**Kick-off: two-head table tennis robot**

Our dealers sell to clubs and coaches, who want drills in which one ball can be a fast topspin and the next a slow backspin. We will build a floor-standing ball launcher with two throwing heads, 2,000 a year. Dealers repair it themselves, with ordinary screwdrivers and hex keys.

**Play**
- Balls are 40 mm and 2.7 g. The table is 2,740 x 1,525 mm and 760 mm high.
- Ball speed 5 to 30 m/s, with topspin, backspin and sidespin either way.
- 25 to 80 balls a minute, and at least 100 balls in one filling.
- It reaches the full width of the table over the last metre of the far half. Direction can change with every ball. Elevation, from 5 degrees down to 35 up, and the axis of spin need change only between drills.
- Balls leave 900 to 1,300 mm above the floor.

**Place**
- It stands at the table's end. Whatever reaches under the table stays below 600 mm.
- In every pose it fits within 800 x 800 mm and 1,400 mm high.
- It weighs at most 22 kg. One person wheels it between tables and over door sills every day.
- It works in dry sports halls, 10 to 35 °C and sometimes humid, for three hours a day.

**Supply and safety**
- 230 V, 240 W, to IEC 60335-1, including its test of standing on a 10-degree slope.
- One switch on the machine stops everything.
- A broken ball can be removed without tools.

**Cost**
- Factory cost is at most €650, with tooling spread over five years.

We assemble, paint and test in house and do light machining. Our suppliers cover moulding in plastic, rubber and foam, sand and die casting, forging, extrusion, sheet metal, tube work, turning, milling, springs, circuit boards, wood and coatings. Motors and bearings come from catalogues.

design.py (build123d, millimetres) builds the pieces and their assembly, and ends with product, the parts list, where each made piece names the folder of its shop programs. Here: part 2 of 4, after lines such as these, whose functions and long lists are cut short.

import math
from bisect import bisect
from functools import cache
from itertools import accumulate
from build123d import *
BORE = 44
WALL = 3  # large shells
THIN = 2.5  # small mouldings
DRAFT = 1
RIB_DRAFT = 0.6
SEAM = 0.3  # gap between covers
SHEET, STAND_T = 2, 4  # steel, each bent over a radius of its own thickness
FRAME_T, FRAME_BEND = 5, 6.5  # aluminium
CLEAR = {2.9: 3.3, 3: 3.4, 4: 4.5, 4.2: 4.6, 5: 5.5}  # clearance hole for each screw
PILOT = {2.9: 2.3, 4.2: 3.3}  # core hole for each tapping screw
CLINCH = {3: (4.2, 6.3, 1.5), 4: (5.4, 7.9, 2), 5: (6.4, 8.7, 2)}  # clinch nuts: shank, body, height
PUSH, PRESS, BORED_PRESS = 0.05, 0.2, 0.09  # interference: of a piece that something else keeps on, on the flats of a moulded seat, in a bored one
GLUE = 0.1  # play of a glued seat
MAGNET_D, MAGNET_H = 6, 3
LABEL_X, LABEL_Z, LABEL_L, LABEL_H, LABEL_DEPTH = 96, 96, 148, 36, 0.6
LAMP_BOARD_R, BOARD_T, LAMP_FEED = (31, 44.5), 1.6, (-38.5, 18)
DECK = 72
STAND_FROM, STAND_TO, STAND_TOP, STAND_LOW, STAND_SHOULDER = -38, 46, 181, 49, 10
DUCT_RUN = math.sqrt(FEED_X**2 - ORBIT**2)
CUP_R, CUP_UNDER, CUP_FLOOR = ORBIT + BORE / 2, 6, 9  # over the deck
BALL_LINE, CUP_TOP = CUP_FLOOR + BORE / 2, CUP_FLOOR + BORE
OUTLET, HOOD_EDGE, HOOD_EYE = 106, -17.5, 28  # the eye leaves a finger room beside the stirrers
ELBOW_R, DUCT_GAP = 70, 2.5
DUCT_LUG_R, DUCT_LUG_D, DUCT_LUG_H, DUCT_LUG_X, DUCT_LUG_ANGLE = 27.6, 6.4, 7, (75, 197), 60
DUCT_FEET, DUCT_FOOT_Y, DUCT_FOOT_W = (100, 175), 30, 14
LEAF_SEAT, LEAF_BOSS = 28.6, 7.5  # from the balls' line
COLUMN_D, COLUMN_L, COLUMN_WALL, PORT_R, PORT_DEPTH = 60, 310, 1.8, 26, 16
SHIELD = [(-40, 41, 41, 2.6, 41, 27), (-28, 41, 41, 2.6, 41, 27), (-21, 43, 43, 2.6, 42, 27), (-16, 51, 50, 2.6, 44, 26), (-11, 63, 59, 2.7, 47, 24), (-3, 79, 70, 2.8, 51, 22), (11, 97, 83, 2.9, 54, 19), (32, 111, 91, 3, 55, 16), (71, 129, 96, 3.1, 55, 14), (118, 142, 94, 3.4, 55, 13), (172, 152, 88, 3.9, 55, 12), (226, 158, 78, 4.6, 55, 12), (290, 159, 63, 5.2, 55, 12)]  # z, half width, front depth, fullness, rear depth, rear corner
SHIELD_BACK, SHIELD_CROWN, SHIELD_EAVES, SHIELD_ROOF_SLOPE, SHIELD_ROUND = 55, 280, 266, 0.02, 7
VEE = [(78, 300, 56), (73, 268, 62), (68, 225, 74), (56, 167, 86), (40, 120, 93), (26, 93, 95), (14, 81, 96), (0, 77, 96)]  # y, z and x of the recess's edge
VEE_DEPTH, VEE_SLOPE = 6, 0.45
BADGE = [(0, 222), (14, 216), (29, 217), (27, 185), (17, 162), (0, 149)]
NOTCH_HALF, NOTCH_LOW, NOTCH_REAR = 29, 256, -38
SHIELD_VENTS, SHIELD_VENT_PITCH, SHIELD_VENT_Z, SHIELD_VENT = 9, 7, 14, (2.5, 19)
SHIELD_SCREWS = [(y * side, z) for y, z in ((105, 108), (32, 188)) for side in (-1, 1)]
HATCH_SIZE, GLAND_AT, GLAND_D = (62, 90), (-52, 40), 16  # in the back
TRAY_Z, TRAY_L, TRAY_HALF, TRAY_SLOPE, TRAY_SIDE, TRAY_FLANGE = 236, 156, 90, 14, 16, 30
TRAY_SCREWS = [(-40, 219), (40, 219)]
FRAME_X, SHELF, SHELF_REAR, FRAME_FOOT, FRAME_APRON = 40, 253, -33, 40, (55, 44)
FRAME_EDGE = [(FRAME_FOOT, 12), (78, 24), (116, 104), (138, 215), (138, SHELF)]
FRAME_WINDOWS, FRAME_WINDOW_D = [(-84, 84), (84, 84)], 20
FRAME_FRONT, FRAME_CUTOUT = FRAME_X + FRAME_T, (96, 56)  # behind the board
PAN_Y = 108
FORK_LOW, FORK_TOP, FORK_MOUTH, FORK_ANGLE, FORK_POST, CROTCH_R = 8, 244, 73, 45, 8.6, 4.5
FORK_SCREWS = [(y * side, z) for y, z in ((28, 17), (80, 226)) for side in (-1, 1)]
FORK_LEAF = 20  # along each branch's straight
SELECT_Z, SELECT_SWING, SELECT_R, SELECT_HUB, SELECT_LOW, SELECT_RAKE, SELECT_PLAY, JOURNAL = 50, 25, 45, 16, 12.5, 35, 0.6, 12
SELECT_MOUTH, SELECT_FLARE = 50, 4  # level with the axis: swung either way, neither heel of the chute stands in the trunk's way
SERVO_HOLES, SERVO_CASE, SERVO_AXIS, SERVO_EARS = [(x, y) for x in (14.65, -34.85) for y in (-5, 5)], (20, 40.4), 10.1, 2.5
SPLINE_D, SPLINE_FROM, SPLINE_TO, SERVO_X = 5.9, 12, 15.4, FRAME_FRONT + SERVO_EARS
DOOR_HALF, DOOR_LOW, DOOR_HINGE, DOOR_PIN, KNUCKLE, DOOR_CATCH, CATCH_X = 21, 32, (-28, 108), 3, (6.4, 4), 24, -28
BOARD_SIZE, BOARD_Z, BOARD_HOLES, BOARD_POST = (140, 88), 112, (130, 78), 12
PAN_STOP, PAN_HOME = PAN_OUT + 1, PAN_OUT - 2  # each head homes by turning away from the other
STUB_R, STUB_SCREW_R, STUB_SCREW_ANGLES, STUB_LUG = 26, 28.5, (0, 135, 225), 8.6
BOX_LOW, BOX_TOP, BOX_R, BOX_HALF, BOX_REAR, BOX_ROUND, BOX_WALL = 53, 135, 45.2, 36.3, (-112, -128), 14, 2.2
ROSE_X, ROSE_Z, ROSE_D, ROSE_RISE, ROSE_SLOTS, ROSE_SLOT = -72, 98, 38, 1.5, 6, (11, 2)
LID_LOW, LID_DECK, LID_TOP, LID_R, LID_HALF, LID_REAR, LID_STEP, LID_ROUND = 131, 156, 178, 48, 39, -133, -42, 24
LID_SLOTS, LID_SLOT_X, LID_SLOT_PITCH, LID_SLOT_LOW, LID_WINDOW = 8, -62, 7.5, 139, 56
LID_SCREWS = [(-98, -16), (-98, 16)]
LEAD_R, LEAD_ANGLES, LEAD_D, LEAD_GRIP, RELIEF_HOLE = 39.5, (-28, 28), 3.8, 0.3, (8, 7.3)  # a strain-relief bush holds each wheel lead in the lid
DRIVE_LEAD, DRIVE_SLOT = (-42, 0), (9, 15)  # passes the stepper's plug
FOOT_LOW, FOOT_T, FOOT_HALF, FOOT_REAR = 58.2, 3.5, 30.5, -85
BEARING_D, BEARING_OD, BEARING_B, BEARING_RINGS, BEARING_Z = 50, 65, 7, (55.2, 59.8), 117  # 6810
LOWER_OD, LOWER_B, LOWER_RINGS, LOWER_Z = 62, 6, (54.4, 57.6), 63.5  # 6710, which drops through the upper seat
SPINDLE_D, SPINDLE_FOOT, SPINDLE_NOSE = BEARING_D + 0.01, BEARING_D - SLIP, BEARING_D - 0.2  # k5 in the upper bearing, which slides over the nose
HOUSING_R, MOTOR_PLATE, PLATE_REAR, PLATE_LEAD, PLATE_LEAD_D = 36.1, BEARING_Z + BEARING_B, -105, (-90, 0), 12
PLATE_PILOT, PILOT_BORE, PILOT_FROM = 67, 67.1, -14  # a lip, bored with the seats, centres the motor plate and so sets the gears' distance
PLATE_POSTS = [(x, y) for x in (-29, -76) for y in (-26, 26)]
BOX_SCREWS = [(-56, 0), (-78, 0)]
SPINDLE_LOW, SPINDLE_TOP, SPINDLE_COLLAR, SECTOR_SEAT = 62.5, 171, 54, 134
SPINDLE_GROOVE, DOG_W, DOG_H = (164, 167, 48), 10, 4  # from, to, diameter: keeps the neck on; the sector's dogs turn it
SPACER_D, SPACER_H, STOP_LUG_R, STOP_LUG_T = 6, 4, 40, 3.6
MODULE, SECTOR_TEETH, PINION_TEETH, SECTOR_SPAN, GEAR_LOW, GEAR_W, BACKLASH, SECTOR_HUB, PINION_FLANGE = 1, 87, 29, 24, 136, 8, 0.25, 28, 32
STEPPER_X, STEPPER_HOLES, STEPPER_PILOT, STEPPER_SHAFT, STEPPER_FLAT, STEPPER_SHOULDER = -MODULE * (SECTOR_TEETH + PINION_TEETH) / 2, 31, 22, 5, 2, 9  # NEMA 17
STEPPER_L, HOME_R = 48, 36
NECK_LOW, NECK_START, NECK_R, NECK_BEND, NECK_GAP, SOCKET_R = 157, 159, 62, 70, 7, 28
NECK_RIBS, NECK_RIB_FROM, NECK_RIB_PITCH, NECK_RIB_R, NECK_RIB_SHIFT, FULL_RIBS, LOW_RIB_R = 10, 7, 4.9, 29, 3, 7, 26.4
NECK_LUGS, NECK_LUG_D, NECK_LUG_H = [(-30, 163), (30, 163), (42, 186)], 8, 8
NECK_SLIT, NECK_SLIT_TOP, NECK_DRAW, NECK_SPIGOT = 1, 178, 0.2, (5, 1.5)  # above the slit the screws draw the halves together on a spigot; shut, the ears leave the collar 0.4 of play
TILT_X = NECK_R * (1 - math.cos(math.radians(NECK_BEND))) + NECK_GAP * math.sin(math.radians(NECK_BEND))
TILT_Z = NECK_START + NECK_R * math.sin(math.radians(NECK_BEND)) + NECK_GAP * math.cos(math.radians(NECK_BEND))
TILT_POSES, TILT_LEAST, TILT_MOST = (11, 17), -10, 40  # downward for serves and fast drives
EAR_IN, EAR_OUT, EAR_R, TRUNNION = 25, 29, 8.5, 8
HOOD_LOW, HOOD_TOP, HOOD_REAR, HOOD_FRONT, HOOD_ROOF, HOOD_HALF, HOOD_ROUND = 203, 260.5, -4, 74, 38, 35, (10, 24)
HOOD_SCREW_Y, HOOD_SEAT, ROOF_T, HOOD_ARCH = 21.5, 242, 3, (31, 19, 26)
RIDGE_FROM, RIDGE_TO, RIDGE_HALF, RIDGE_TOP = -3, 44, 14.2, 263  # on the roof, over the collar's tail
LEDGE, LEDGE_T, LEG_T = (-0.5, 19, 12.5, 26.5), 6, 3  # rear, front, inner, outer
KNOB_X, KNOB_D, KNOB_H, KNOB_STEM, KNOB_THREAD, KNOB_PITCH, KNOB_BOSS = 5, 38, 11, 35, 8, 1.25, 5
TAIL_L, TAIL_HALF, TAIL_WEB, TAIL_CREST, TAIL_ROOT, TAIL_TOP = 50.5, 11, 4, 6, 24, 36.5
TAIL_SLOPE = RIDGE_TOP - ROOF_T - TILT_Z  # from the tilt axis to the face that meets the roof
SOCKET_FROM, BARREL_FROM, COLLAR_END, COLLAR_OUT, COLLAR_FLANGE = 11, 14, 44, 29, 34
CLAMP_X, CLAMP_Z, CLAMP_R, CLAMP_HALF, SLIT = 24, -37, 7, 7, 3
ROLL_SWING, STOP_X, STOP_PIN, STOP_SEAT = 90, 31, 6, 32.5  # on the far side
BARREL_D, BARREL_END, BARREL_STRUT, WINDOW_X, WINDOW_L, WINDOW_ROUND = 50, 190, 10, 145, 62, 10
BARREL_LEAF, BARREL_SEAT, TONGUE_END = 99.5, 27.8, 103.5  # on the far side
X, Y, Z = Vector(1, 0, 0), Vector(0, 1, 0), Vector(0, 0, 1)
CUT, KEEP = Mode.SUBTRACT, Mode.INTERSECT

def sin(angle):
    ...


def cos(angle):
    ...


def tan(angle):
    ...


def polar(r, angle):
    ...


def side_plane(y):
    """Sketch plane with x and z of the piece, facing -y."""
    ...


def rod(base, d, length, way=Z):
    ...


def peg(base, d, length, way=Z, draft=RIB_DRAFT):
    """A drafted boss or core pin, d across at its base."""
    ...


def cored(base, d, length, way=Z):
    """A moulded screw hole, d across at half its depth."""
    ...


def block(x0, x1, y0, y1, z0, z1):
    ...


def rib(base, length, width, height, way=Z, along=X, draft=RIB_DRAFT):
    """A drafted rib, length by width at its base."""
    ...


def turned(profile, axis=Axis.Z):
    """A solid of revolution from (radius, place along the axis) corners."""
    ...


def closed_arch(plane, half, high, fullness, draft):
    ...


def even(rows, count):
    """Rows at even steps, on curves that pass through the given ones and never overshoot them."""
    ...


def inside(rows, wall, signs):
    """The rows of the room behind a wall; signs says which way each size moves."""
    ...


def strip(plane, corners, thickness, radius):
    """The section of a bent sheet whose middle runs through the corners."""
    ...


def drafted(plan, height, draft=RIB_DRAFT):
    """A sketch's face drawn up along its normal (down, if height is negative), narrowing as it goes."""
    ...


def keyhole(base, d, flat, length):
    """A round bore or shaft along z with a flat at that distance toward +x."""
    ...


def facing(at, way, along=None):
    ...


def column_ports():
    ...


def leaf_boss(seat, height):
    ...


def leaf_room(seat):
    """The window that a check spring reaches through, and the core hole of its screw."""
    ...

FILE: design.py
def duct_pipe(outer, inner=0, past=0):
    """The far half of a pipe from the cup's outlet round the elbow to the column; its origin is on the column's axis."""
    start = DUCT_RUN - OUTLET - SEAM + past
    with BuildPart() as pipe:
        with BuildLine(side_plane(0)):
            FilletPolyline((start, BALL_LINE), (0, BALL_LINE), (0, STAND_TOP - STAND_T - DUCT_GAP - DECK + past), radius=ELBOW_R)
        with BuildSketch(Plane.YZ.offset(start).shift_origin((start, 0, BALL_LINE))):
            Circle(outer)
            if inner:
                Circle(inner, mode=CUT)
            Rectangle(2 * outer, 3 * outer, align=(Align.MIN, Align.CENTER), mode=KEEP)
        sweep()
    return pipe.part


def duct_lugs():
    """Place of each lug, and the way from it to the pipe."""
    stations = [(Vector(x, 0, BALL_LINE), Z) for x in DUCT_LUG_X]
    out = Vector(-sin(DUCT_LUG_ANGLE), 0, -cos(DUCT_LUG_ANGLE))
    stations.append((Vector(ELBOW_R, 0, BALL_LINE + ELBOW_R) + out * ELBOW_R, out))
    return [(middle + way * side * DUCT_LUG_R, way * -side) for middle, way in stations for side in (-1, 1)]


def lug(at, toward, d, height):
    """A screw lug on the parting face of a half, tied to the wall that lies toward."""
    with BuildSketch(Plane(at, x_dir=toward, z_dir=Y)) as plan:
        with Locations((d / 2, 0)):
            SlotCenterToCenter(d, d)
    return drafted(plan.sketch, height)


@cache
def duct_half(hole):
    with BuildPart() as half:
        add([lug(at, toward, DUCT_LUG_D, DUCT_LUG_H) for at, toward in duct_lugs()])
        add(duct_pipe(BORE / 2 + 1, past=1), mode=CUT)
        add(duct_pipe(BORE / 2 + THIN, BORE / 2))
        add([cored(at, hole, DUCT_LUG_H, Y) for at, _ in duct_lugs()], mode=CUT)
    return half.part


def make_right_duct():
    with BuildPart() as half:
        add(duct_half(CLEAR[2.9]).mirror(Plane.XZ))
    return half.part


def make_left_duct():
    with BuildPart() as half:
        add(duct_half(PILOT[2.9]))
        for x in DUCT_FEET:
            add(rib((x, 0, 0), DUCT_FOOT_W, 2 * (WALL + DUCT_FOOT_Y * tan(RIB_DRAFT)) - 0.1, DUCT_FOOT_Y + 5, Y))
            add(rib((x, 0, 0), DUCT_FOOT_W, 2 * (CUP_FLOOR - 1), WALL, Y))
            split(bisect_by=Plane.XY)
            with BuildSketch():
                with Locations((x, DUCT_FOOT_Y + 5)):
                    SlotCenterToCenter(10, CLEAR[4], rotation=90)
            extrude(amount=WALL + 1, mode=CUT)
    return half.part


def column_section():
    """Two tubes, joined by four webs that hold the screw ports."""
    with BuildSketch() as section:
        Circle(COLUMN_D / 2)
        with BuildSketch(mode=CUT):
            Circle(COLUMN_D / 2 - COLUMN_WALL)
            Circle(BORE / 2 + COLUMN_WALL, mode=CUT)
            with PolarLocations(PORT_R, 4, start_angle=45):
                Rectangle(10, 8, mode=CUT)
        Circle(BORE / 2, mode=CUT)
    return section.sketch


def make_column():
    with BuildPart() as column:
        extrude(column_section(), COLUMN_L)
        add([rod((x, y, 0), 3.3, COLUMN_L) for x, y in column_ports()], mode=CUT)
        add([rod((x, y, z), 4, PORT_DEPTH) for x, y in column_ports() for z in (0, COLUMN_L - PORT_DEPTH)], mode=CUT)  # M4
    return column.part


# ---------------------------------------------------------------- shield


def shield_roof(wall, way):
    """All that lies under the arched top, which falls away from the seam."""
    half = SHIELD[-1][1] + 10
    with BuildPart() as roof:
        with BuildSketch(Plane.YZ.offset(-2 * way)):
            with BuildLine():
                ThreePointArc((-half, SHIELD_EAVES - 1.5 - wall), (0, SHIELD_CROWN - wall), (half, SHIELD_EAVES - 1.5 - wall))
                Polyline((half, SHIELD_EAVES - 1.5 - wall), (half, -60), (-half, -60), (-half, SHIELD_EAVES - 1.5 - wall))
            make_face()
        extrude(amount=120, dir=Vector(way, 0, -SHIELD_ROOF_SLOPE).normalized())
    return roof.part


def shield_rows(wall):
    rows = inside(even(SHIELD, 48), wall, (0, -1, -1, 0, -1, -1))
    return [[rows[0][0] - 6, *rows[0][1:]]] + rows


def vee(grow):
    """The V-shaped recess, with sloping sides."""
    edge = [(-y, z, x) for y, z, x in VEE[:-1]] + VEE[::-1]
    outlines = []
    for x in (45, 105):
        points = []
        for k, (y, z, skin) in enumerate(edge):
            before, after = edge[max(k - 1, 0)], edge[min(k + 1, len(edge) - 1)]
            out = Vector(0, after[1] - before[1], before[0] - after[0]).normalized()
            points.append(Vector(x, y, z) + out * (grow + (x - skin) * VEE_SLOPE))
        outlines.append(Wire([Edge.make_spline(points), Edge.make_line(points[-1], points[0])]))
    return Solid.make_loft(outlines, ruled=True)


def eaves(body):
    """The edge round the top, all but the seam."""
    return body.edges().filter_by(lambda e: abs(e.center().X) > 5 and min(v.Z for v in e.vertices()) > NOTCH_LOW)


@cache
def front_body(wall):
    skin = Solid.make_loft([closed_arch(Plane((-1, 0, z), x_dir=-Y, z_dir=Z), half, depth + 1, n, 1.5) for z, half, depth, n, _, _ in shield_rows(wall)])
    with BuildPart() as body:
        add(skin)
        add(shield_roof(wall, 1), mode=KEEP)
        fillet(eaves(body), SHIELD_ROUND - wall)
        add(vee(wall).cut(skin.moved(Pos(-VEE_DEPTH, 0, 0))), mode=CUT)
    return body.part


@cache
def rear_body(wall):
    def outline(z, half, depth, corner):
        back = half - (depth - corner) * tan(1.5) - corner
        side = [(1, half), (corner - depth + corner * -sin(1.5), back + corner * cos(1.5)), (corner - depth - corner * cos(45), back + corner * sin(45)), (-depth, back)]
        a, b = ([Vector(x, way * y, z) for x, y in side] for way in (1, -1))
        return Wire([Edge.make_line(a[0], a[1]), Edge.make_three_point_arc(*a[1:]), Edge.make_line(a[3], b[3]), Edge.make_three_point_arc(*b[:0:-1]), Edge.make_line(b[1], b[0]), Edge.make_line(b[0], a[0])])

    with BuildPart() as body:
        add(Solid.make_loft([outline(z, half, depth, corner) for z, half, _, _, depth, corner in shield_rows(wall)]))
        add(shield_roof(wall, -1), mode=KEEP)
        fillet(eaves(body), SHIELD_ROUND - wall)
    return body.part


def notches(way):
    """Openings for the pan supports."""
    if way > 0:
        return [rib((-2, y, NOTCH_LOW + 20), 2 * NOTCH_HALF, 40, 100, X, Y, -RIB_DRAFT) for y in (-PAN_Y, PAN_Y)]
    return [rib((2, y, NOTCH_LOW + 20), 2 * NOTCH_HALF, 40, 2 - NOTCH_REAR, -X, Y) for y in (-PAN_Y, PAN_Y)]


def neck_rib(body, way):
    """Closes the neck round the column."""
    return rib((0, 0, SHIELD[0][0] + 4), 100, 2, 45, X * way, Y, -RIB_DRAFT).intersect(body(WALL / 2)).solids()[0].cut(rod((0, 0, -50), COLUMN_D + 1, 30))


def badge_seat():
    with BuildPart() as outline:
        with BuildSketch(Plane.YZ.offset(60)):
            with BuildLine():
                Spline(*BADGE[:3])
                Spline(*BADGE[2:])
                mirror(about=Plane.YZ)
            make_face()
        extrude(amount=45)
    return outline.part.cut(front_body(0).moved(Pos(-LABEL_DEPTH, 0, 0)))


def shield_vents():
    with BuildPart() as vents:
        with BuildSketch(Plane.YZ.offset(55)):
            with Locations((0, SHIELD_VENT_Z)):
                with GridLocations(SHIELD_VENT_PITCH, 0, SHIELD_VENTS, 1):
                    SlotOverall(SHIELD_VENT[1], SHIELD_VENT[0], rotation=90)
        extrude(amount=45)
    return vents.part


def make_shield_front():
    with BuildPart() as front:
        add(front_body(0))
        add(badge_seat(), mode=CUT)
        add(front_body(WALL), mode=CUT)
        add(neck_rib(front_body, 1))
        for y, z in SHIELD_SCREWS:
            add(peg((FRAME_FRONT, y, z), 8.4, 60, X, -RIB_DRAFT).intersect(front_body(WALL / 2)).solids())
            add(peg((FRAME_FRONT, y, z), PILOT[4.2] + 0.1, 30, X, 0.5), mode=CUT)
        add(block(0, 120, -200, 200, SHIELD[0][0], 300), mode=KEEP)
        add(notches(1), mode=CUT)
        add(shield_vents(), mode=CUT)
    return front.part


def screw_wells(grow):
    """From the back to the frame; grow is the wall round them."""
    return [peg((FRAME_X - WALL * (THIN - grow) / THIN, y, z), 9 + 2 * grow, FRAME_X + SHIELD_BACK - 1 - grow / 2, -X, -RIB_DRAFT) for y, z in SHIELD_SCREWS]


def make_shield_rear():
    with BuildPart() as rear:
        add(rear_body(0))
        add(rear_body(WALL), mode=CUT)
        add(neck_rib(rear_body, -1))
        add(block(-80, -SEAM, -200, 200, SHIELD[0][0], 300), mode=KEEP)
        add(screw_wells(THIN))
        add(screw_wells(0), mode=CUT)
        add([rod((FRAME_X, y, z), CLEAR[4.2], 5, -X) for y, z in SHIELD_SCREWS], mode=CUT)
        add(notches(-1), mode=CUT)
        with BuildSketch(Plane.YZ.offset(-SHIELD_BACK - 2)):
            with Locations((0, DOOR_HINGE[1] + DOOR_HINGE[0] + BORE / 2 + THIN)):  # the open door stops on its upper edge
                RectangleRounded(*HATCH_SIZE, 8, align=(Align.CENTER, Align.MAX))
            with Locations(GLAND_AT):
                Circle(GLAND_D / 2 + 0.1)  # M16 gland
            with Locations(*TRAY_SCREWS):
                Circle(CLEAR[5] / 2)
        extrude(amount=WALL + 6, mode=CUT)
    return rear.part


def tray_plane():
    """The top of the tray's floor, with x down the slope."""
    return Plane((-SHIELD_BACK - SHEET / 2, 0, TRAY_Z), x_dir=(-cos(TRAY_SLOPE), 0, -sin(TRAY_SLOPE)), z_dir=(-sin(TRAY_SLOPE), 0, cos(TRAY_SLOPE)))


def make_tray():
    floor, start = tray_plane(), 12
    top = (floor.origin.X, TRAY_Z)
    end = (top[0] - TRAY_L * cos(TRAY_SLOPE), TRAY_Z - TRAY_L * sin(TRAY_SLOPE))
    across = Plane(floor.from_local_coords((start, 0, 0)), x_dir=floor.y_dir, z_dir=floor.x_dir)
    half = TRAY_HALF - SHEET / 2
    with BuildPart() as tray:
        extrude(strip(side_plane(0), [(top[0], TRAY_Z - TRAY_FLANGE), top, end], SHEET, SHEET), TRAY_HALF - 4 * SHEET, both=True)
        extrude(strip(across, [(-half, TRAY_SIDE), (-half, 0), (half, 0), (half, TRAY_SIDE)], SHEET, SHEET), TRAY_L - start, dir=floor.x_dir)
        add([rod((-SHIELD_BACK + 1, y, z), CLEAR[5], 5, -X) for y, z in TRAY_SCREWS], mode=CUT)
        add(rod(floor.from_local_coords((TRAY_L - 16, TRAY_HALF + 1, 10)), 5, 2 * TRAY_HALF + 2, Y), mode=CUT)  # for the net's rod
    return tray.part


# ---------------------------------------------------------------- frame, fork and selector


def stub_screws():
    return [polar(STUB_SCREW_R, angle) for angle in STUB_SCREW_ANGLES]


def servo_screws():
    return [(y, SELECT_Z + z) for y, z in SERVO_HOLES]


def board_posts():
    return [(y * BOARD_HOLES[0] / 2, BOARD_Z + z * BOARD_HOLES[1] / 2) for y in (-1, 1) for z in (-1, 1)]


def make_shield_frame():
    half, apron, reach = FRAME_T / 2, WALL - SHIELD_BACK, FRAME_EDGE[-1][0]
    path = [(SHELF_REAR, half), (FRAME_X + half, half), (FRAME_X + half, SHELF - half), (apron + half, SHELF - half), (apron + half, SHELF - FRAME_APRON[1])]
    with BuildPart() as frame:
        extrude(strip(side_plane(0), path, FRAME_T, FRAME_BEND), reach, both=True)
        with BuildSketch(Plane.YZ):
            edge = [(FRAME_FOOT, 0), *FRAME_EDGE]
            Polygon(*edge, *[(-y, z) for y, z in edge[::-1]], align=None)
        extrude(amount=SHIELD_BACK, both=True, mode=KEEP)
        add([block(-SHIELD_BACK, SHELF_REAR, side * FRAME_APRON[0], side * reach, 100, SHELF) for side in (-1, 1)], mode=CUT)
        with BuildSketch():
            Circle(BORE / 2 - 1)
            with Locations(*column_ports()):
                Circle(CLEAR[4] / 2)
        extrude(amount=FRAME_T, mode=CUT)
        with BuildSketch(Plane.YZ.offset(FRAME_X)):
            with Locations(*FORK_SCREWS, *SHIELD_SCREWS):
                Circle(CLEAR[4.2] / 2)
            with Locations(*FRAME_WINDOWS):
                Circle(FRAME_WINDOW_D / 2)
            with Locations((0, BOARD_Z)):
                RectangleRounded(*FRAME_CUTOUT, 12)
            with Locations(*board_posts()):
                Circle(CLINCH[3][0] / 2)
            with Locations(*servo_screws()):
                Circle(4 / 2)  # M4
            with Locations((-SERVO_AXIS, SELECT_Z)):
                Rectangle(SERVO_CASE[1] + 0.5, SERVO_CASE[0] + 0.5)
        extrude(amount=FRAME_T, mode=CUT)
        with BuildSketch(Plane.XY.offset(SHELF)):
            with Locations((0, -PAN_Y), (0, PAN_Y)):
                Circle(BORE / 2)
                with Locations(*stub_screws()):
                    Circle(CLEAR[4.2] / 2)
        extrude(amount=-FRAME_T, mode=CUT)
        add([rod((apron, y, z), 5, FRAME_T, X) for y, z in TRAY_SCREWS], mode=CUT)  # M5
    return frame.part


def fork_corners():
    """Corners of the left branch's middle line, as y and z."""
    y, z = FORK_MOUTH * sin(SELECT_SWING), SELECT_Z + FORK_MOUTH * cos(SELECT_SWING)
    return [(y, z), (PAN_Y, z + (PAN_Y - y) / tan(FORK_ANGLE))]


def chamber_plan(grow):
    """Where the selector swings, about its axis."""
    with BuildSketch() as plan:
        Circle(SELECT_R + 2 * SELECT_PLAY + grow)
        with Locations((0, -SELECT_LOW - grow)):
            Rectangle(3 * SELECT_R, 2 * SELECT_R, align=(Align.CENTER, Align.MAX), mode=CUT)
        Circle(SELECT_HUB + 2 * SELECT_PLAY + grow)
    return plan.sketch


def fork_plan(grow, x, past=0):
    """The trunk, the chamber and both branches, with a wall of grow round them."""
    half = BORE / 2 + 0.5 + grow
    with BuildSketch(Plane.YZ.offset(x)) as plan:
        add(strip(Plane.XY, [(0, SELECT_Z), *fork_corners(), (PAN_Y, FORK_TOP + past)], 2 * half, ELBOW_R - half))
        split(bisect_by=Plane.YZ)
        mirror(about=Plane.YZ)
        with Locations((0, SELECT_Z)):
            Rectangle(2 * half, SELECT_Z - FORK_LOW + past, align=(Align.CENTER, Align.MAX))
            add(chamber_plan(grow))
        fillet(plan.vertices().filter_by(lambda v: abs(v.X) < 0.01 and v.Y > SELECT_Z + SELECT_R), CROTCH_R - grow)
    return plan.sketch


def chamber_floor(grow, x):
    """The floor steps down under the selector's plate."""
    return drafted(Plane.YZ.offset(x) * Pos(0, SELECT_Z) * chamber_plan(grow), 1.5 + WALL + SELECT_PLAY)


def make_fork():
    rear, length = -BORE / 2, FRAME_X + BORE / 2
    with BuildPart() as fork:
        add([drafted(fork_plan(THIN, rear), BORE + WALL), chamber_floor(THIN - 0.8, BORE / 2 + WALL - 1)])
        add([peg((rear, y, z), FORK_POST, length, X) for y, z in FORK_SCREWS])
        add([drafted(fork_plan(0, rear - 1, past=3), BORE + 1), chamber_floor(-SELECT_PLAY, BORE / 2 - 1)], mode=CUT)
        add([peg((x, y, z), PILOT[4.2] + 0.1, length / 2 - 1.5, way, 0.5) for y, z in FORK_SCREWS for x, way in ((rear, X), (FRAME_X, -X))], mode=CUT)
        add(rod((0, 0, SELECT_Z), JOURNAL + SELECT_PLAY, FRAME_X, X), mode=CUT)
    return fork.part


def fork_leaves():
    (y, z), run = fork_corners()[0], ELBOW_R * tan((FORK_ANGLE - SELECT_SWING) / 2) + FORK_LEAF
    ways = {side: Vector(0, side * sin(FORK_ANGLE), cos(FORK_ANGLE)) for side in (-1, 1)}
    return [facing(Vector(-LEAF_SEAT, side * y, z) + way * run, -X, way) for side, way in ways.items()]


def knuckle(y, above=0):
    """One eye of the door's hinge, from y toward +y, before it is drilled; its foot ends above the pin by so much."""
    (x, z), (d, width) = DOOR_HINGE, KNUCKLE
    with BuildPart() as eye:
        add([rod((x, y, z), d, width, Y), block(x, -BORE / 2 - 1, y, y + width, z - d / 2, z + above)])
        add(rib((-BORE / 2, y + width / 2, z), width, 2 * d, 2 * d, -X, Y, DRAFT), mode=KEEP)
    return eye.part


@cache
def fork_cover_moulding():
    back = -BORE / 2 - THIN
    with BuildPart() as cover:
        with BuildSketch(Plane.YZ.offset(back)):
            add(Plane.YZ.to_local_coords(fork_plan(THIN, 0).face()))
            with Locations((0, FORK_LOW)):
                Rectangle(2 * DOOR_HALF + 24, DOOR_HINGE[1] + 14 - FORK_LOW, align=(Align.CENTER, Align.MIN))
            with Locations(*FORK_SCREWS):
                Circle(FORK_POST / 2 + 0.7)
                Circle(CLEAR[4.2] / 2, mode=CUT)
            with Locations((0, (DOOR_LOW + DOOR_HINGE[1]) / 2)):
                Rectangle(2 * DOOR_HALF, DOOR_HINGE[1] - DOOR_LOW + 2 * SEAM, mode=CUT)
        extrude(amount=THIN)
        add([leaf_boss(seat, LEAF_SEAT - BORE / 2 - 1) for seat in fork_leaves()])
        add([room for seat in fork_leaves() for room in leaf_room(seat)], mode=CUT)
        add([knuckle(y, KNUCKLE[0] / 2) for y in (DOOR_HALF + SEAM, -DOOR_HALF - SEAM - KNUCKLE[1])])
        add(rod((back, 0, DOOR_CATCH), 9, back - CATCH_X, -X))
        add(rod((CATCH_X, 0, DOOR_CATCH), MAGNET_D + GLUE, MAGNET_H, X), mode=CUT)
    return cover.part


def make_fork_cover():
    with BuildPart() as cover:
        add(fork_cover_moulding())
        add(rod((DOOR_HINGE[0], -30, DOOR_HINGE[1]), DOOR_PIN + 0.1, 60, Y), mode=CUT)
    return cover.part


@cache
def door_moulding():
    back, half, tab = -BORE / 2 - THIN, DOOR_HALF - SEAM, CATCH_X - MAGNET_H - 1.2
    with BuildPart() as door:
        with BuildSketch(side_plane(0)):  # finger tab
            Polygon((back, DOOR_LOW + THIN + 0.1), (tab, DOOR_LOW + THIN), (tab, DOOR_CATCH - 6), (CATCH_X, DOOR_CATCH - 6.1), (CATCH_X, DOOR_LOW - 0.1), (back, DOOR_LOW), align=None)
        extrude(amount=7, both=True)
        add(rib((back, 0, DOOR_LOW), 14, 40, back - tab, -X, Y, DRAFT), mode=KEEP)
        add([block(back, -BORE / 2, -half, half, DOOR_LOW, DOOR_HINGE[1]), *(knuckle(y) for y in (-half, half - KNUCKLE[1]))])
        add(rod((CATCH_X, 0, DOOR_CATCH), MAGNET_D + GLUE, MAGNET_H, -X), mode=CUT)
    return door.part


def make_door():
    with BuildPart() as door:
        add(door_moulding())
        add(rod((DOOR_HINGE[0], -30, DOOR_HINGE[1]), DOOR_PIN + 0.2, 60, Y), mode=CUT)
    return door.part


def selector_wing(inset):
    """One side of the chute. Its rim shuts the idle branch and carries that queue."""
    half = (90 + SELECT_FLARE - SELECT_RAKE) / 2
    corner = X * SELECT_MOUTH / 2 + Vector(polar(inset / sin(half), SELECT_RAKE + half))
    with BuildSketch(Plane.YZ.offset(BORE / 2 + 0.5)) as wing:
        Polygon(corner, corner + Vector(polar(SELECT_R, SELECT_RAKE)), corner + Vector(polar(2 * SELECT_R, 90 + SELECT_FLARE)), align=None)
        Circle(SELECT_R - inset, mode=KEEP)
        fillet(wing.vertices().sort_by(Axis.Y)[1:], 0.8 if inset else 2)
        fillet(wing.vertices().sort_by(Axis.Y)[0], 0.8 if inset else 1)
    return wing.sketch


def make_selector():
    """A short chute that swings about the foot of the fork with the queue's top ball in it."""
    face, spline = BORE / 2 + 0.5, SERVO_X - SPLINE_TO
    with BuildPart() as wing:
        add(drafted(selector_wing(0), -BORE))
        add(drafted(selector_wing(THIN).moved(Pos(-BORE, 0, 0)), BORE), mode=CUT)
    with BuildPart() as selector:
        with BuildSketch(Plane.YZ.offset(face)):
            Circle(SELECT_R + 0.2)
            foot = Vector(SELECT_MOUTH / 2, -0.3)
            edge = [tuple(foot)[:2], tuple(foot + Vector(polar(SELECT_R, SELECT_RAKE)))[:2], (SELECT_R, 2 * SELECT_R)]
            Polygon(*edge, *[(-y, z) for y, z in edge[::-1]], align=None, mode=KEEP)
            Circle(SELECT_HUB)
        extrude(amount=WALL)
        add([wing.part, wing.part.mirror(Plane.XZ), peg((face + WALL, 0, 0), JOURNAL + 0.2, SERVO_X - SPLINE_FROM - face - WALL, X)])
        add([peg((face, 0, 0), 7, spline - THIN - face, X), rod((face, 0, 0), CLEAR[3], SERVO_X, X)], mode=CUT)
        add(rod((spline, 0, 0), SPLINE_D - PUSH, 5, X), mode=CUT)
    return selector.part


def make_main_board():
    with BuildPart() as board:
        with BuildSketch():
            Rectangle(*BOARD_SIZE)
            with GridLocations(*BOARD_HOLES, 2, 2):
                Circle(3.2 / 2, mode=CUT)
        extrude(amount=BOARD_T)
    return board.part


# ---------------------------------------------------------------- pan unit


def lead_holes():
    return [polar(LEAD_R, angle) for angle in LEAD_ANGLES]


def stepper_screws():
    return [(STEPPER_X + x * STEPPER_HOLES / 2, y * STEPPER_HOLES / 2) for x in (-1, 1) for y in (-1, 1)]


def stub_plan(grow, z):
    with BuildSketch(Plane.XY.offset(z)) as plan:
        Circle(STUB_R + grow)
        for angle in STUB_SCREW_ANGLES:
            with Locations(Rot(0, 0, angle) * Pos(STUB_SCREW_R - STUB_LUG / 2, 0)):
                SlotCenterToCenter(STUB_LUG, STUB_LUG + 2 * grow)
    return plan.sketch


def drive_slot(z, depth):
    with BuildSketch(Plane.XY.offset(z)) as plan:
        with Locations(DRIVE_LEAD):
            RectangleRounded(*DRIVE_SLOT, 2)
    return drafted(plan.sketch, depth)


def support_seats():
    """Diameter and floor of each bored seat."""
    return [(PILOT_BORE, MOTOR_PLATE), (BEARING_OD - BORED_PRESS, BEARING_Z), (LOWER_OD - BORED_PRESS, LOWER_Z)]

def post_reliefs(grow):
    """They core out the corner between the housing and each front post."""
    return [peg(Vector(x, y).normalized() * (HOUSING_R - 0.6) + Z * FOOT_LOW, 3.4 + 2 * grow, 12 + grow) for x, y in PLATE_POSTS[:2]]


@cache
def support_moulding():
    floor, height, lower_top = FOOT_LOW + FOOT_T, MOTOR_PLATE - FOOT_LOW, LOWER_Z + LOWER_B
    with BuildPart() as support:
        add(drafted(stub_plan(0, FOOT_LOW), -FOOT_LOW, 0.5))
        with BuildSketch(Plane.XY.offset(FOOT_LOW)):
            with Locations((FOOT_REAR, 0)):
                RectangleRounded(-FOOT_REAR - 10, 2 * FOOT_HALF, 8, align=(Align.MIN, Align.CENTER))
        extrude(amount=FOOT_T, taper=DRAFT)
        add(peg((0, 0, FOOT_LOW), 2 * HOUSING_R, height + SHEET, draft=0.5))
        add(block(FOOT_REAR, PILOT_FROM, -HOUSING_R, HOUSING_R, MOTOR_PLATE, MOTOR_PLATE + SHEET), mode=CUT)
        add([peg((x, y, FOOT_LOW), 8, height, draft=0.5) for x, y in PLATE_POSTS])
        add([peg((x, y, FOOT_LOW), 8.6, 14) for x, y in BOX_SCREWS])
        for (d, low), top in zip(support_seats(), (MOTOR_PLATE + SHEET, MOTOR_PLATE, lower_top + 1)):
            add(peg((0, 0, top), d - 0.3, top - low, -Z, 0.5), mode=CUT)  # stock for boring
        add(peg((0, 0, lower_top + 1), LOWER_OD + 0.6, BEARING_Z - lower_top - 1, draft=-RIB_DRAFT), mode=CUT)
        add([peg((0, 0, z), d + 0.6, 1, -Z, 30) for z, d in ((MOTOR_PLATE, BEARING_OD), (lower_top + 1, LOWER_OD))], mode=CUT)  # lead-ins
        add(peg((0, 0, LOWER_Z), LOWER_RINGS[1] + 2, LOWER_Z - floor, -Z), mode=CUT)
        add(peg((0, 0, 0), BORE + 1.3, floor), mode=CUT)
        for x, y in stub_screws():
            add([peg((x, y, 0), PILOT[4.2] + 0.1, 32, draft=0.5), peg((x, y, LOWER_Z), PILOT[4.2], LOWER_Z - 35, -Z)], mode=CUT)
        for x, y in PLATE_POSTS:
            add([cored((x, y, MOTOR_PLATE), PILOT[2.9], 14, -Z), peg((x, y, FOOT_LOW), 4.6, height - 17, draft=0.5)], mode=CUT)
        add([*post_reliefs(0), *(cored((x, y, FOOT_LOW), PILOT[4.2], 14) for x, y in BOX_SCREWS)], mode=CUT)
        add(drive_slot(FOOT_LOW, FOOT_T), mode=CUT)
    return support.part


def make_pan_support():
    with BuildPart() as support:
        add(support_moulding())
        add([rod((0, 0, low), d, MOTOR_PLATE) for d, low in support_seats()], mode=CUT)
    return support.part


def spindle_groove(play=0):
    start, end, d = SPINDLE_GROOVE
    return turned([(d / 2 + play, start + play), (BEARING_D / 2 + 1, start + play), (BEARING_D / 2 + 1, end - play), (d / 2 + play, end - play)])


def spindle_steps():
    """Radius and height of each corner of its outside, from the foot up."""
    foot, collar, seat, nose = (d / 2 for d in (SPINDLE_FOOT, SPINDLE_COLLAR, SPINDLE_D, SPINDLE_NOSE))
    low = LOWER_Z + LOWER_B
    return [(foot, SPINDLE_LOW), (foot, low), (collar, low), (collar, BEARING_Z), (seat, BEARING_Z), (seat, MOTOR_PLATE), (nose, MOTOR_PLATE + 1), (nose, SPINDLE_TOP)]


def make_spindle():
    with BuildPart() as spindle:
        with BuildSketch(Plane.XZ) as section:
            Polygon((BORE / 2, SPINDLE_LOW), *spindle_steps(), (BORE / 2, SPINDLE_TOP), align=None)
            chamfer(section.vertices().filter_by(lambda v: v.X > BORE / 2 and v.Y in (SPINDLE_LOW, SPINDLE_TOP)), 0.5)
        revolve(axis=Axis.Z)
        add(spindle_groove(), mode=CUT)
    return spindle.part


def make_motor_plate():
    with BuildPart() as plate:
        with BuildSketch(Plane.XY.offset(MOTOR_PLATE)):
            Circle(PLATE_PILOT / 2)
            with Locations((PLATE_REAR, 0)):
                RectangleRounded(PILOT_FROM - PLATE_REAR - 4, 2 * FOOT_HALF + 1, 8, align=(Align.MIN, Align.CENTER))
            Circle(BEARING_RINGS[1] / 2 + 0.5, mode=CUT)
            with Locations((STEPPER_X, 0)):
                Circle(STEPPER_PILOT / 2 + 0.05, mode=CUT)
            with Locations(*stepper_screws(), *PLATE_POSTS):
                Circle(CLEAR[3] / 2, mode=CUT)
            with Locations(*LID_SCREWS):
                Circle(CLINCH[3][0] / 2, mode=CUT)
            with Locations(PLATE_LEAD):
                Circle(PLATE_LEAD_D / 2, mode=CUT)
        extrude(amount=SHEET)
    return plate.part


def gear_face(teeth, count, first):
    """Involute teeth of 20 degrees, count of them from the angle first; fewer than all give a sector."""
    pitch = MODULE * teeth / 2
    base, root, tip = pitch * cos(20), pitch - 1.25 * MODULE, pitch + MODULE
    involute = lambda r: math.degrees(math.sqrt((r / base) ** 2 - 1) - math.acos(base / r))
    half = lambda r: math.degrees((math.pi * MODULE - BACKLASH) / (4 * pitch)) + involute(pitch) - involute(max(r, base))
    radii, edges, last = [root, pitch - 0.6 * MODULE, pitch, pitch + 0.5 * MODULE, tip], [], None
    for k in range(count):
        rise, fall = ([Vector(polar(r, first + k * 360 / teeth + side * half(r))) for r in radii] for side in (-1, 1))
        edges += [Edge.make_line(last, rise[0])] if last else []
        edges += [Edge.make_spline(rise), Edge.make_line(rise[-1], fall[-1]), Edge.make_spline(fall[::-1])]
        last = fall[0]
    corners = [last, edges[0] @ 0] if count == teeth else [last, Vector(), edges[0] @ 0]
    return Face(Wire(edges + [Edge.make_line(a, b) for a, b in zip(corners, corners[1:])]))


def stop_lug(side):
    """Meets the spacer under a front screw of the motor plate at the end of the swing."""
    post = Vector(PLATE_POSTS[1])
    angle = post.get_angle(X) - math.degrees(math.asin((SPACER_D + STOP_LUG_T) / 2 / post.length)) - PAN_STOP
    root, half = SECTOR_HUB - 2, STOP_LUG_T / 2
    with BuildPart() as stop:
        with BuildSketch(Plane.XY.offset(GEAR_LOW)):  # gusset
            Polygon(polar(root, -40), (STOP_LUG_R + 0.2, -half - 0.2), (STOP_LUG_R + 0.2, half + 0.2), (root, half + 0.2), align=None)
        extrude(amount=WALL)
        add(rib(((STOP_LUG_R + root) / 2, 0, GEAR_LOW), STOP_LUG_R - root, STOP_LUG_T, GEAR_LOW - MOTOR_PLATE - SHEET - 0.6, -Z))
    turned_round = stop.part.rotate(Axis.Z, angle)
    return turned_round if side > 0 else turned_round.mirror(Plane.XZ)


def home_pockets():
    """The magnet goes into the first for the right head, and into the second for the left."""
    return [polar(HOME_R, 180 + side * PAN_HOME) for side in (1, -1)]


@cache
def sector_moulding():
    span, rim = (SECTOR_SPAN - 1) * 360 / SECTOR_TEETH, MODULE * SECTOR_TEETH / 2 - 4
    with BuildPart() as sector:
        extrude(Pos(0, 0, GEAR_LOW) * gear_face(SECTOR_TEETH, SECTOR_SPAN, 180 - span / 2), GEAR_W, dir=Z)
        add(peg((0, 0, GEAR_LOW + WALL), 2 * rim, GEAR_W, draft=-DRAFT), mode=CUT)
        add([peg((0, 0, GEAR_LOW), 2 * SECTOR_HUB + 0.4, NECK_LOW + DOG_H - GEAR_LOW), peg((0, 0, GEAR_LOW), 2 * SECTOR_HUB + 0.4, GEAR_LOW - MOTOR_PLATE, -Z, 2)])  # held between bearing and neck
        add([block(side * DOG_W / 2, side * BEARING_D, -BEARING_D, BEARING_D, NECK_LOW, NECK_LOW + DOG_H) for side in (-1, 1)], mode=CUT)
        add([stop_lug(side) for side in (-1, 1)])
        add(peg((0, 0, SECTOR_SEAT), BEARING_D + 0.4, SECTOR_SEAT - MOTOR_PLATE, -Z, -DRAFT), mode=CUT)
        for x, y in home_pockets():
            add(rod((x, y, GEAR_LOW), MAGNET_D + 3.4, MAGNET_H, -Z))
            add(Pos(x, y) * hexagon(MAGNET_D - PRESS, GEAR_LOW, -MAGNET_H), mode=CUT)  # the magnet crushes the flats
        add(peg((0, 0, SECTOR_SEAT + GEAR_W), SPINDLE_NOSE - 0.3, GEAR_W, -Z), mode=CUT)  # stock for boring
        add(peg((0, 0, SECTOR_SEAT + GEAR_W), BEARING_D + 0.4, NECK_LOW, draft=-RIB_DRAFT), mode=CUT)
    return sector.part


def make_pan_sector():
    with BuildPart() as sector:
        add(sector_moulding())
        add(rod((0, 0, MOTOR_PLATE), SPINDLE_NOSE + 0.1, SPINDLE_TOP), mode=CUT)
    return sector.part


def make_pan_pinion():
    shoulder = GEAR_LOW - MOTOR_PLATE - STEPPER_SHOULDER  # the hub stands on the end of the shaft's flat
    with BuildPart() as pinion:
        extrude(Pos(0, 0, -0.5) * gear_face(PINION_TEETH, PINION_TEETH, 0), GEAR_W - 0.5, dir=Z)
        add(rod((0, 0, -0.5), PINION_FLANGE, 1.5, -Z))  # runs under the sector's teeth, which keep the pinion on
        add(peg((0, 0, 1), MODULE * PINION_TEETH - 7, GEAR_W, draft=-DRAFT), mode=CUT)
        add([peg((0, 0, 1), 2 * STEPPER_SHAFT, GEAR_W + 2), peg((0, 0, 0), 2 * STEPPER_SHAFT, shoulder, -Z)])
        add(keyhole((0, 0, -shoulder), STEPPER_SHAFT - PUSH, STEPPER_FLAT, 2 * GEAR_W).rotate(Axis.Z, 90), mode=CUT)
    return pinion.part


@cache
def box_body(wall):
    top, low, height = BOX_TOP + wall, BOX_LOW + wall, BOX_TOP - BOX_LOW
    with BuildPart() as body:
        with BuildSketch(side_plane(0)) as side:
            Polygon((BOX_REAR[0] + wall, low), (0, low), (0, top), (BOX_REAR[1] + wall, top), align=None)
            fillet(side.vertices().group_by(Axis.Y)[0].sort_by(Axis.X)[0], BOX_ROUND - wall)
        extrude(amount=BOX_R, both=True)
        add(rib((0, 0, top), 400, 2 * (BOX_HALF - wall), height, -Z), mode=KEEP)
        fillet(body.edges().filter_by(lambda e: abs(e.center().Y) > 20 and e.center().X < -1 and e.center().Z < top - 1), 4 - wall)
        with BuildPart() as drum:
            add(peg((0, 0, top), 2 * (BOX_R - wall), height, -Z))
            fillet(drum.faces().sort_by(Axis.Z)[0].edges(), 2.5 - wall)
    return body.part


def rose(side):
    """The round vent's seat on that side, z pointing out."""
    return facing((ROSE_X, side * (BOX_HALF - (BOX_TOP - ROSE_Z) * tan(RIB_DRAFT)), ROSE_Z), Y * side, X)


def rose_slots(side):
    with BuildPart() as slots:
        with BuildSketch(Plane(rose(side))):
            with PolarLocations(ROSE_D / 2 - 2.5 - ROSE_SLOT[0] / 2, ROSE_SLOTS):
                SlotOverall(*ROSE_SLOT)
        extrude(amount=BOX_WALL + 1, both=True)
    return slots.part


@cache
def box_room():
    with BuildPart() as room:
        add(box_body(BOX_WALL))
        add([peg((x, y, FOOT_LOW), 13.4, FOOT_LOW - BOX_LOW, -Z, -DRAFT) for x, y in BOX_SCREWS], mode=CUT)
    return room.part


def make_pan_box():
    with BuildPart() as box:
        add(box_body(0))
        add([rose(side) * turned([(0, -1), (ROSE_D / 2, -1), (ROSE_D / 2, 0.5), (ROSE_D / 2 - 2, ROSE_RISE), (0, ROSE_RISE)]) for side in (-1, 1)])
        add(box_room(), mode=CUT)
        add([rose_slots(side) for side in (-1, 1)], mode=CUT)
        extrude(stub_plan(SEAM, BOX_LOW), BOX_WALL, mode=CUT)
        for x, y in BOX_SCREWS:
            add([rod((x, y, BOX_LOW), 9, FOOT_LOW - BOX_WALL - BOX_LOW), rod((x, y, BOX_LOW), CLEAR[4.2], 10)], mode=CUT)
        with BuildSketch(Plane.XY.offset(BOX_LOW)):  # the wheel leads are laid in from the middle
            for angle in LEAD_ANGLES:
                SlotCenterPoint(polar((LEAD_R + BORE / 2) / 2, angle), polar(LEAD_R, angle), LEAD_D + 0.8)
        extrude(amount=BOX_WALL + 0.5, mode=CUT)
        add(drive_slot(BOX_LOW, BOX_WALL), mode=CUT)
    return box.part


@cache
def lid_body(wall):
    low, top, lean = LID_LOW - wall, LID_TOP - wall, (LID_TOP - LID_DECK) * tan(20)
    with BuildPart() as body:
        with BuildSketch(side_plane(0)) as side:
            step, deck = LID_STEP - wall, LID_DECK - wall
            Polygon((LID_REAR + wall, low), (0, low), (0, deck), (step, deck), (step - lean, top), (LID_REAR + wall + 1, top), align=None)
            front, rear = side.vertices().group_by(Axis.Y)[-1].sort_by(Axis.X)[::-1]
            fillet(rear, LID_ROUND - wall)
        extrude(amount=LID_R, both=True)
        add(rib((0, 0, low), 400, 2 * (LID_HALF - wall), LID_TOP), mode=KEEP)
        fillet(body.edges().filter_by(lambda e: abs(e.center().Y) > 20 and e.center().X < step - lean and e.center().Z > low + 1), 5 - wall)
        with BuildPart() as drum:
            add(peg((0, 0, low), 2 * (LID_R - wall), LID_DECK - LID_LOW))
            fillet(drum.faces().sort_by(Axis.Z)[-1].edges(), 3 - wall)
    return body.part


def lid_slots():
    with BuildPart() as slots:
        with BuildSketch(side_plane(LID_HALF - 6)):
            for k in range(LID_SLOTS):
                x = LID_SLOT_X - k * LID_SLOT_PITCH
                top = LID_TOP - LID_ROUND + math.sqrt((LID_ROUND - 7) ** 2 - max(LID_REAR + LID_ROUND + 1 - x, 0) ** 2)
                with Locations((x, (top + LID_SLOT_LOW) / 2)):
                    SlotOverall(top - LID_SLOT_LOW, 2, rotation=90)
        extrude(amount=-7)
        mirror(about=Plane.XZ)
    return slots.part


def lid_window():
    """Cut straight down through the sloping front of the hood."""
    return block(LID_STEP - 7, LID_STEP - 1, -LID_WINDOW / 2, LID_WINDOW / 2, LID_DECK - 5, LID_TOP + 1)


def lid_wells(grow):
    seat = MOTOR_PLATE + SHEET + BOX_WALL - grow
    return [peg((x, y, seat), 7 + 2 * grow, LID_TOP - seat - grow / 2, draft=-RIB_DRAFT) for x, y in LID_SCREWS]


def relief_seats():
    return [Rot(0, 0, angle) * Pos(LEAD_R, 0, LID_DECK) for angle in LEAD_ANGLES]


def relief_shank(play, depth):
    """Round, with two flats."""
    d, flats = (size - play for size in RELIEF_HOLE)
    return rod((0, 0, 0), d, depth, -Z).cut(*(block(side * flats / 2, side * d, -d, d, -depth, 0) for side in (-1, 1)))


def make_pan_lid():
    with BuildPart() as lid:
        add(lid_body(0))
        add(lid_body(BOX_WALL), mode=CUT)
        add(lid_wells(BOX_WALL))
        add(lid_wells(0), mode=CUT)
        add([lid_slots(), lid_window()], mode=CUT)
        add([rod((x, y, MOTOR_PLATE), CLEAR[3], 10) for x, y in LID_SCREWS], mode=CUT)
        add(rod((0, 0, LID_DECK), 2 * SECTOR_HUB + 2, 5, -Z), mode=CUT)
        add([seat * relief_shank(0, BOX_WALL) for seat in relief_seats()], mode=CUT)
    return lid.part


# ---------------------------------------------------------------- neck and head


def on_neck(angle):
    """Plane across the neck, x pointing out of its bend."""
    out = Vector(-cos(angle), 0, sin(angle))
    return Plane(Vector(NECK_R, 0, NECK_START) + out * NECK_R, x_dir=out, z_dir=(sin(angle), 0, cos(angle)))


def neck_pipe(radius, past=0):
    return Solid.revolve(Face(Wire.make_circle(radius, on_neck(-past))), NECK_BEND + 2 * past, Axis((NECK_R, 0, NECK_START), Y))


def at_pivot():
    """On the tilt axis, x along the neck's mouth."""
    return Pos(TILT_X, 0, TILT_Z) * Rot(0, NECK_BEND - 90, 0)


def neck_socket(grow=0):
    return rod((0, 0, NECK_LOW - grow), SPINDLE_NOSE + 2 * grow, SPINDLE_TOP - NECK_LOW + 2 * grow)


def dog_notch():
    return block(-DOG_W / 2 - 0.05, DOG_W / 2 + 0.05, 0, BEARING_D, NECK_LOW, NECK_LOW + DOG_H + SEAM)


def tail_room():
    """The collar's tail swings down between the ledges, onto the neck's back."""
    with BuildSketch(side_plane(0)) as room:
        with Locations((NECK_R, NECK_START)):
            add(Face(Wire.make_polygon([(0, 0), *(polar(2 * NECK_R, 180 - angle) for angle in (NECK_RIB_FROM + (FULL_RIBS - 1.5) * NECK_RIB_PITCH, NECK_BEND - 2))])))
            Circle(NECK_R + BORE / 2 + THIN + 0.1, mode=CUT)
    return drafted(room.sketch, -LEDGE[2])


@cache
def neck_moulding(hole):
    """The left half."""
    rear, front, inner, outer = LEDGE
    with BuildPart() as neck:
        add([neck_pipe(BORE / 2 + THIN), rod((0, 0, NECK_LOW), 2 * SOCKET_R, SPINDLE_TOP + THIN - NECK_LOW)])
        for k in range(NECK_RIBS):
            radius, shift = (NECK_RIB_R, NECK_RIB_SHIFT) if k < FULL_RIBS else (LOW_RIB_R, 0)
            add(on_neck(NECK_RIB_FROM + k * NECK_RIB_PITCH) * Pos(shift, 0) * turned([(18, -1.4), (radius, -0.7), (radius, 0.7), (18, 1.4)]))
        with BuildSketch(Plane(at_pivot() * Location(side_plane(EAR_OUT)))):
            with Locations((-NECK_GAP - 4, 0)):
                Rectangle(NECK_GAP + 4, 2 * EAR_R, align=(Align.MIN, Align.CENTER))
            Circle(EAR_R)
            Circle(TRUNNION / 2 + 0.1, mode=CUT)
        extrude(amount=EAR_OUT - EAR_IN)
        add(at_pivot() * block(-NECK_GAP - 4, -NECK_GAP, BORE / 2 - 2, EAR_IN, -EAR_R, EAR_R))
        for x, low in ((rear + LEG_T / 2, HOOD_LOW - 2), (front - LEG_T / 2, HOOD_LOW + 8)):  # two legs carry the hood's ledge
            add(rib((x, 0, (low + HOOD_SEAT - 1) / 2), LEG_T + 0.5, HOOD_SEAT - 1 - low, outer - 0.5, Y))
        add(tail_room(), mode=CUT)
        add(rib(((rear + front) / 2, inner, HOOD_SEAT - LEDGE_T / 2), front - rear + 1, LEDGE_T, outer - inner, Y))
        add([lug((x, 0, z), Vector(-x, 0, 0), NECK_LUG_D, NECK_LUG_H) for x, z in NECK_LUGS[:2]])
        x, z = NECK_LUGS[2]
        add(lug((x, 0, z), Vector(x - NECK_R, 0, z - NECK_START), NECK_LUG_D, NECK_LUG_H))
        add([neck_pipe(BORE / 2, past=1), neck_socket(), dog_notch()], mode=CUT)
        add(spindle_groove(0.1))
        add(block(-100, 100, -50, NECK_DRAW / 2, NECK_LOW, HOOD_TOP), mode=CUT)
        add(block(-100, 100, 0, NECK_SLIT / 2, NECK_LOW, NECK_SLIT_TOP), mode=CUT)  # lets the lower screws draw the socket shut
        if hole == PILOT[2.9]:
            add(peg((x, NECK_DRAW / 2, z), *NECK_SPIGOT, -Y, 3))
            add(rod((x, 0, z), CLEAR[2.9] - 0.3, NECK_SPIGOT[1], -Y), mode=CUT)
        else:
            add(rod((x, 0, z), NECK_SPIGOT[0] + 0.1, NECK_SPIGOT[1] + SEAM, Y), mode=CUT)
        add([cored((x, 0, z), hole, NECK_LUG_H, Y) for x, z in NECK_LUGS], mode=CUT)
    return neck.part


def neck_half(hole):
    with BuildPart() as neck:
        add(neck_moulding(hole))
        add(rod((KNOB_X, HOOD_SCREW_Y, HOOD_SEAT), 5, LEDGE_T, -Z), mode=CUT)  # M4 insert
    return neck.part


def make_left_neck():
    return neck_half(PILOT[2.9])


def make_right_neck():
    with BuildPart() as neck:
        add(neck_half(CLEAR[2.9]).mirror(Plane.XZ))
    return neck.part


def hood_body(wall):
    with BuildSketch(Plane.XY.offset(HOOD_LOW - wall)) as plan:
        with Locations(((HOOD_REAR + HOOD_FRONT) / 2, 0)):
            Rectangle(HOOD_FRONT - HOOD_REAR - 2 * wall, 2 * (HOOD_HALF - wall))
        fillet(plan.vertices().group_by(Axis.X)[-1], HOOD_ROUND[1] - wall)
        fillet(plan.vertices().group_by(Axis.X)[0], HOOD_ROUND[0] - wall)
    roof = wall * ROOF_T / THIN
    ridge = rib(((RIDGE_FROM + RIDGE_TO) / 2, 0, HOOD_TOP - roof), RIDGE_TO - RIDGE_FROM - 2 * wall, 2 * (RIDGE_HALF - wall), RIDGE_TOP - HOOD_TOP, draft=3)
    return drafted(plan.sketch, HOOD_TOP - HOOD_LOW + wall - roof).fuse(ridge)


def hood_wells(grow):
    seat = HOOD_SEAT + THIN - grow
    return [peg((KNOB_X, y, seat), 9 + 2 * grow, HOOD_TOP - seat - grow / 2, draft=-RIB_DRAFT) for y in (-HOOD_SCREW_Y, HOOD_SCREW_Y)]


def hood_arch():
    """The neck comes in through the rear wall, and the collar's tail swings out above it."""
    low, high, height = HOOD_ARCH
    half = [(low, HOOD_LOW - 1), (high, HOOD_LOW + height), (TAIL_HALF + 2, HOOD_LOW + height), (TAIL_HALF + 1, HOOD_TOP - ROOF_T)]
    with BuildPart() as room:
        with BuildSketch(Plane.YZ.offset(HOOD_REAR - 1)):
            Polygon(*half, *[(-y, z) for y, z in half[::-1]], align=None)
        extrude(amount=HOOD_ROUND[0])
    return room.part


def hood_mouth():
    """The head tilts up through the front and the roof."""
    return rib((HOOD_FRONT, 0, HOOD_LOW - 1), 2 * (HOOD_FRONT - HOOD_ROOF + 0.6), 2 * (EAR_OUT + 2.5), RIDGE_TOP - HOOD_LOW + 2)


def make_tilt_hood():
    with BuildPart() as hood:
        add(hood_body(0))
        add(hood_body(THIN), mode=CUT)
        add([hood_arch(), hood_mouth()], mode=CUT)
        add(hood_wells(THIN))
        add(peg((KNOB_X, 0, RIDGE_TOP), 2 * KNOB_THREAD - 1, KNOB_BOSS, draft=DRAFT))
        add(hood_wells(0), mode=CUT)
        add([rod((KNOB_X, y, HOOD_SEAT), CLEAR[4], THIN) for y in (-HOOD_SCREW_Y, HOOD_SCREW_Y)], mode=CUT)
        add(rod((KNOB_X, 0, RIDGE_TOP - ROOF_T), KNOB_THREAD + 1, ROOF_T + KNOB_BOSS), mode=CUT)  # M8 insert
    return hood.part


def collar_slit():
    return rib((COLLAR_END + 1, 0, CLAMP_Z), SLIT, 2 * (-CLAMP_Z - 15), COLLAR_END - SOCKET_FROM + 2, -X, Y)


def collar_lead_in():
    return peg((COLLAR_END, 0, 0), BARREL_D + 1.2, 1.5, -X, 30)


def tail_outline():
    """Deepest at its root. At full tilt its underside just clears the neck's back and mouth; aimed down, the tongue there leads the ball in."""
    bend, radius = Vector(NECK_R - TILT_X, NECK_START - TILT_Z).rotate(Axis.Z, -TILT_MOST), NECK_R + BORE / 2 + THIN + 0.6
    end, knee = (TAIL_SLOPE + TAIL_L * sin(TILT_LEAST)) / cos(TILT_LEAST), (TAIL_SLOPE - TAIL_TOP * cos(TILT_LEAST)) / sin(TILT_LEAST)
    with BuildSketch(side_plane(0)) as tail:
        Polygon((-TAIL_L, end), (-TAIL_L, BORE / 2 + 1), (0, BORE / 2 + 1), (SOCKET_FROM + 1, BORE / 2 + 0.1), (BARREL_FROM, BORE / 2 + 1), (TAIL_ROOT, BORE / 2 + 1), (TAIL_ROOT, COLLAR_OUT - 1), (TAIL_CREST, TAIL_TOP), (knee, TAIL_TOP), align=None)
        with BuildSketch(mode=CUT):
            with Locations(bend):
                Circle(radius)
            with Locations(Pos(bend) * Rot(0, 0, 90 - NECK_BEND - TILT_MOST) * Pos(0.6, 0)):
                Rectangle(2 * radius, 2 * radius, align=(Align.MIN, Align.CENTER), mode=CUT)
    return tail.sketch


def tail_pocket():
    """One on each side leaves two flanges on a web."""
    top, low = TAIL_TOP - 2, COLLAR_OUT - 2
    with BuildSketch(side_plane(TAIL_WEB / 2)) as pocket:
        Polygon((-20, top), (-20, top - 1.6), (-8, top - 3.5), (TAIL_CREST, low), (TAIL_ROOT - 3, low), (TAIL_CREST - 0.5, top), align=None)
    return extrude(pocket.sketch, -TAIL_HALF, taper=-DRAFT, mode=Mode.PRIVATE)


@cache
def collar_moulding():
    cheek, bore = NECK_GAP - 0.5, BARREL_D / 2
    with BuildPart() as collar:
        extrude(tail_outline(), TAIL_HALF, both=True, taper=DRAFT)
        add([tail_pocket(), tail_pocket().mirror(Plane.XZ)], mode=CUT)
        add(turned([(BORE / 2, SOCKET_FROM), (COLLAR_OUT, SOCKET_FROM), (COLLAR_OUT, COLLAR_END - 4), (COLLAR_FLANGE, COLLAR_END - 2.5), (COLLAR_FLANGE, COLLAR_END), (BORE / 2, COLLAR_END)], Axis.X))
        with BuildSketch(side_plane(0)):
            with Locations((CLAMP_X, CLAMP_Z)):
                Circle(CLAMP_R)
                Rectangle(2 * CLAMP_R, -CLAMP_Z - bore + 1, align=(Align.CENTER, Align.MIN))
        extrude(amount=CLAMP_HALF, both=True, taper=DRAFT)
        for side in (-1, 1):
            with BuildSketch(side_plane(side * (BORE / 2 + EAR_IN - SEAM) / 2)):
                Circle(cheek)
                Polygon((0, -cheek), (SOCKET_FROM + 1, -cheek - 3), (SOCKET_FROM + 1, cheek + 3), (0, cheek), align=None)
            extrude(amount=(EAR_IN - SEAM - BORE / 2) / 2, both=True)
            add(rod((0, side * (BORE / 2 + 1), 0), TRUNNION, EAR_OUT - BORE / 2 - 1, Y * side))
            add(rod((0, side * EAR_OUT, 0), TRUNNION / 2, EAR_OUT - EAR_IN, Y * -side), mode=CUT)
        add(peg((STOP_X, bore - 1, 0), 2 * STOP_PIN + 1, STOP_SEAT - bore + 1, Y))
        add(peg((COLLAR_END, 0, 0), BARREL_D - 0.2, COLLAR_END - BARREL_FROM, -X, 0.5), mode=CUT)  # stock for boring
        add(collar_lead_in(), mode=CUT)
        add([collar_slit(), rod((CLAMP_X, -CLAMP_HALF, CLAMP_Z), CLEAR[4], 2 * CLAMP_HALF, Y), rod((STOP_X, 0, 0), STOP_PIN + 1, COLLAR_FLANGE, Y)], mode=CUT)  # M6 insert
    return collar.part


def make_tilt_collar():
    with BuildPart() as collar:
        add(collar_moulding())
        add(rod((BARREL_FROM, 0, 0), BARREL_D + 0.05, COLLAR_END, X), mode=CUT)
    return collar.part


def barrel_leaf():
    return facing((BARREL_LEAF, BARREL_SEAT, 0), Y, X)
